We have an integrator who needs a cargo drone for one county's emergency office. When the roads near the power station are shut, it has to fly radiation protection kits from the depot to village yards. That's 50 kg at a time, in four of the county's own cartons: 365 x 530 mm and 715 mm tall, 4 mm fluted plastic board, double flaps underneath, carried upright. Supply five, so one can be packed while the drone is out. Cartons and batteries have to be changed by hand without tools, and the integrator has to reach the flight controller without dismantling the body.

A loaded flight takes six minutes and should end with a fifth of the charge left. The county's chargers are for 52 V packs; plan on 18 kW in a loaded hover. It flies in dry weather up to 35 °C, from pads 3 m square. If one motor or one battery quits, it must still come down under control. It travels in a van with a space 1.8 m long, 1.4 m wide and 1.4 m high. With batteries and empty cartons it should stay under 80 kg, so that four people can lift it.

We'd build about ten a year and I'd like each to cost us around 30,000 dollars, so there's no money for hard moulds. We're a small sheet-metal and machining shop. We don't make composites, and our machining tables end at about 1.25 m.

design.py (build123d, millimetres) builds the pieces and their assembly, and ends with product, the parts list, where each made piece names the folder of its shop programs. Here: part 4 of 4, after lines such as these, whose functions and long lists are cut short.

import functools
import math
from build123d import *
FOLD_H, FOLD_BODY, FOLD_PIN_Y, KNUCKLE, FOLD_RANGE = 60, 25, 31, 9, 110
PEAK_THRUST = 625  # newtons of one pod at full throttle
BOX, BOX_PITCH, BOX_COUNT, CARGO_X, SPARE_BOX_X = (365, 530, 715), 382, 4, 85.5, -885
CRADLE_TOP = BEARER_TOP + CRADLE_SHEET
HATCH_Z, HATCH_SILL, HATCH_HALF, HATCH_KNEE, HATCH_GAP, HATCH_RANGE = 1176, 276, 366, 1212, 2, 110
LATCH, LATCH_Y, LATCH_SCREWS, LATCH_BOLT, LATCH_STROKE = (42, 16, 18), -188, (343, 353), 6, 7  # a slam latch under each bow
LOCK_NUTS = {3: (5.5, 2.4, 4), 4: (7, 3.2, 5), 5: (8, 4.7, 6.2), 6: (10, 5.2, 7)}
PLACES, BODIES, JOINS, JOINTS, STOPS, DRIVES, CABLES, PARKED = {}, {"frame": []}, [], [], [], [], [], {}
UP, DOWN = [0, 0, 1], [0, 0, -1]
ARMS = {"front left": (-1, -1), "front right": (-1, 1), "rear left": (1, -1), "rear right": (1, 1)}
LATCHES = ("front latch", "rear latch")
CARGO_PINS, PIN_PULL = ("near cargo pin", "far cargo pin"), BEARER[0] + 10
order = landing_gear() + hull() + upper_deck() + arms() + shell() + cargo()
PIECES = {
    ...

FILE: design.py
    **{f"Lock nut M{d}": {"bought": f"ISO10511 M{d}"} for d in LOCK_NUTS},
}

if __name__ == "__main__":
    rotors = [drive["joint"] for drive in DRIVES]
    parked = {rotor: 720 + PARKED.get(rotor, 0) for rotor in rotors}
    locks = {f"{name} lock": FOLD_H + 10 for name in ARMS}
    rear, front = ({f"{name} fold": FOLD_RANGE for name in ARMS if name.startswith(end)} for end in ("rear", "front"))
    product = {
        "name": "Coaxial cargo drone, 50 kg",
        "yearly": 10,
        "pieces": PIECES,
        "bodies": BODIES,
        "joins": JOINS,
        "joints": sorted(JOINTS, key=lambda joint: joint["on"] != "frame"),
        "stops": STOPS,
        # Before anodising, the four root blocks are bolted between the decks, and each dowel's hole is drilled and reamed through deck and block in one clamping.
        # The six pieces are marked by corner, taken apart and deburred, and stay a set.
        "tolerances": {"together": [["Root block", "Lower deck"], ["Root block", "Upper deck"]]},
        # Loaded, the aircraft weighs 1,200 N. With all eight propellers it lifts 2,500 N, and hovers at 8 N m a motor.
        # The four upper ones alone, as it stands here, lift 1,430 N: enough to fly it empty, but with no reserve for the rated load.
        "drives": DRIVES,
        # Rails. Each pack has a channel of its own, so that no one fuse, contactor, board or lead stops the motors; either channel alone carries the hover.
        # 52 V switched (58.8 V full): 350 A in hover, 1,050 A at full throttle, 1,280 A peak, so 175, 525 and 640 A a channel.
        #   Plus: plug, 50 mm2, 500 A fuse, contactor, plus bar. Minus: return bar, 50 mm2 through the Hall sensor, plug. The bars have 80 mm2.
        #   Each of the 8 speed controllers has a 125 A fuse and a 10 mm2 pair from the bars (45 A in hover, 160 A peak), three 8 mm2 phase leads through a plug and its arm,
        #   and a signal cable from the flight controller. The motors have no encoder or brake: the controller senses the phases and brakes by them.
        # 52 V unswitched, 0.6 A a channel: from behind its main fuse through a 5 A tap fuse to its power board. Every outlet of a board has its own fuse and a locking plug.
        #   Each board feeds a fan at either end. The fans draw outside air through the belly and blow it through the controllers' fins; it leaves by the outlet, grilles and notches.
        # 52 V armed: through one pole of the stop switch. It charges the controllers through a 22 ohm PTC, a diode and the second tap fuse, and the board feeds
        #   the contactor's coil only once the bars are within 6 V of the pack. The stop switch so opens both contactors and both precharges, and leaves the avionics live.
        # 12 V 1 A, from each board: its own radio, and from the far one the camera.
        # 5 V 1 A twice, from each board: the flight controller (0.6 A), and through it both GNSS receivers, the rangefinder and both current sensors (0.6 A), which it reads.
        "cables": CABLES,
        "order": order,
        "balances": True,
        "beside": [f"Cargo box-{BOX_COUNT + 1}", *(f"Hand grommet-{2 * BOX_COUNT + k}" for k in (1, 2)),
                   f"Cradle-{BOX_COUNT + 1}", *(f"Box rivet-{4 * BOX_COUNT + k}" for k in (1, 2, 3, 4))],
        "tools": [{"on": "Cradle-2", "at": [CARGO_X, 0, CRADLE_TOP], "payload_kg": 50}],
        "carries": [{"on": [f"Cradle-{k + 1}" for k in range(BOX_COUNT)], "newtons": 490}],
        "show": [{"move": parked, "seconds": 2.5, "steady": True}, {"move": {**dict.fromkeys(CARGO_PINS, PIN_PULL), **dict.fromkeys(LATCHES, LATCH_STROKE)}, "seconds": 0.3},
                 {"move": {"hatch": HATCH_RANGE, f"box {BOX_COUNT}": BOX_PITCH / 2}, "seconds": 0.9}, {"move": {"hatch": 0, f"box {BOX_COUNT}": 0}, "seconds": 0.7},
                 {"move": {**dict.fromkeys(CARGO_PINS + LATCHES, 0), **locks}, "seconds": 0.3}, {"move": rear, "seconds": 0.8}, {"move": front, "seconds": 0.8}],
        "spec": {"grams": 64000, "volts": 52, "watts": 18000, "loads": [{"on": "Motor base-2", "newtons": PEAK_THRUST, "way": UP}]},
    }
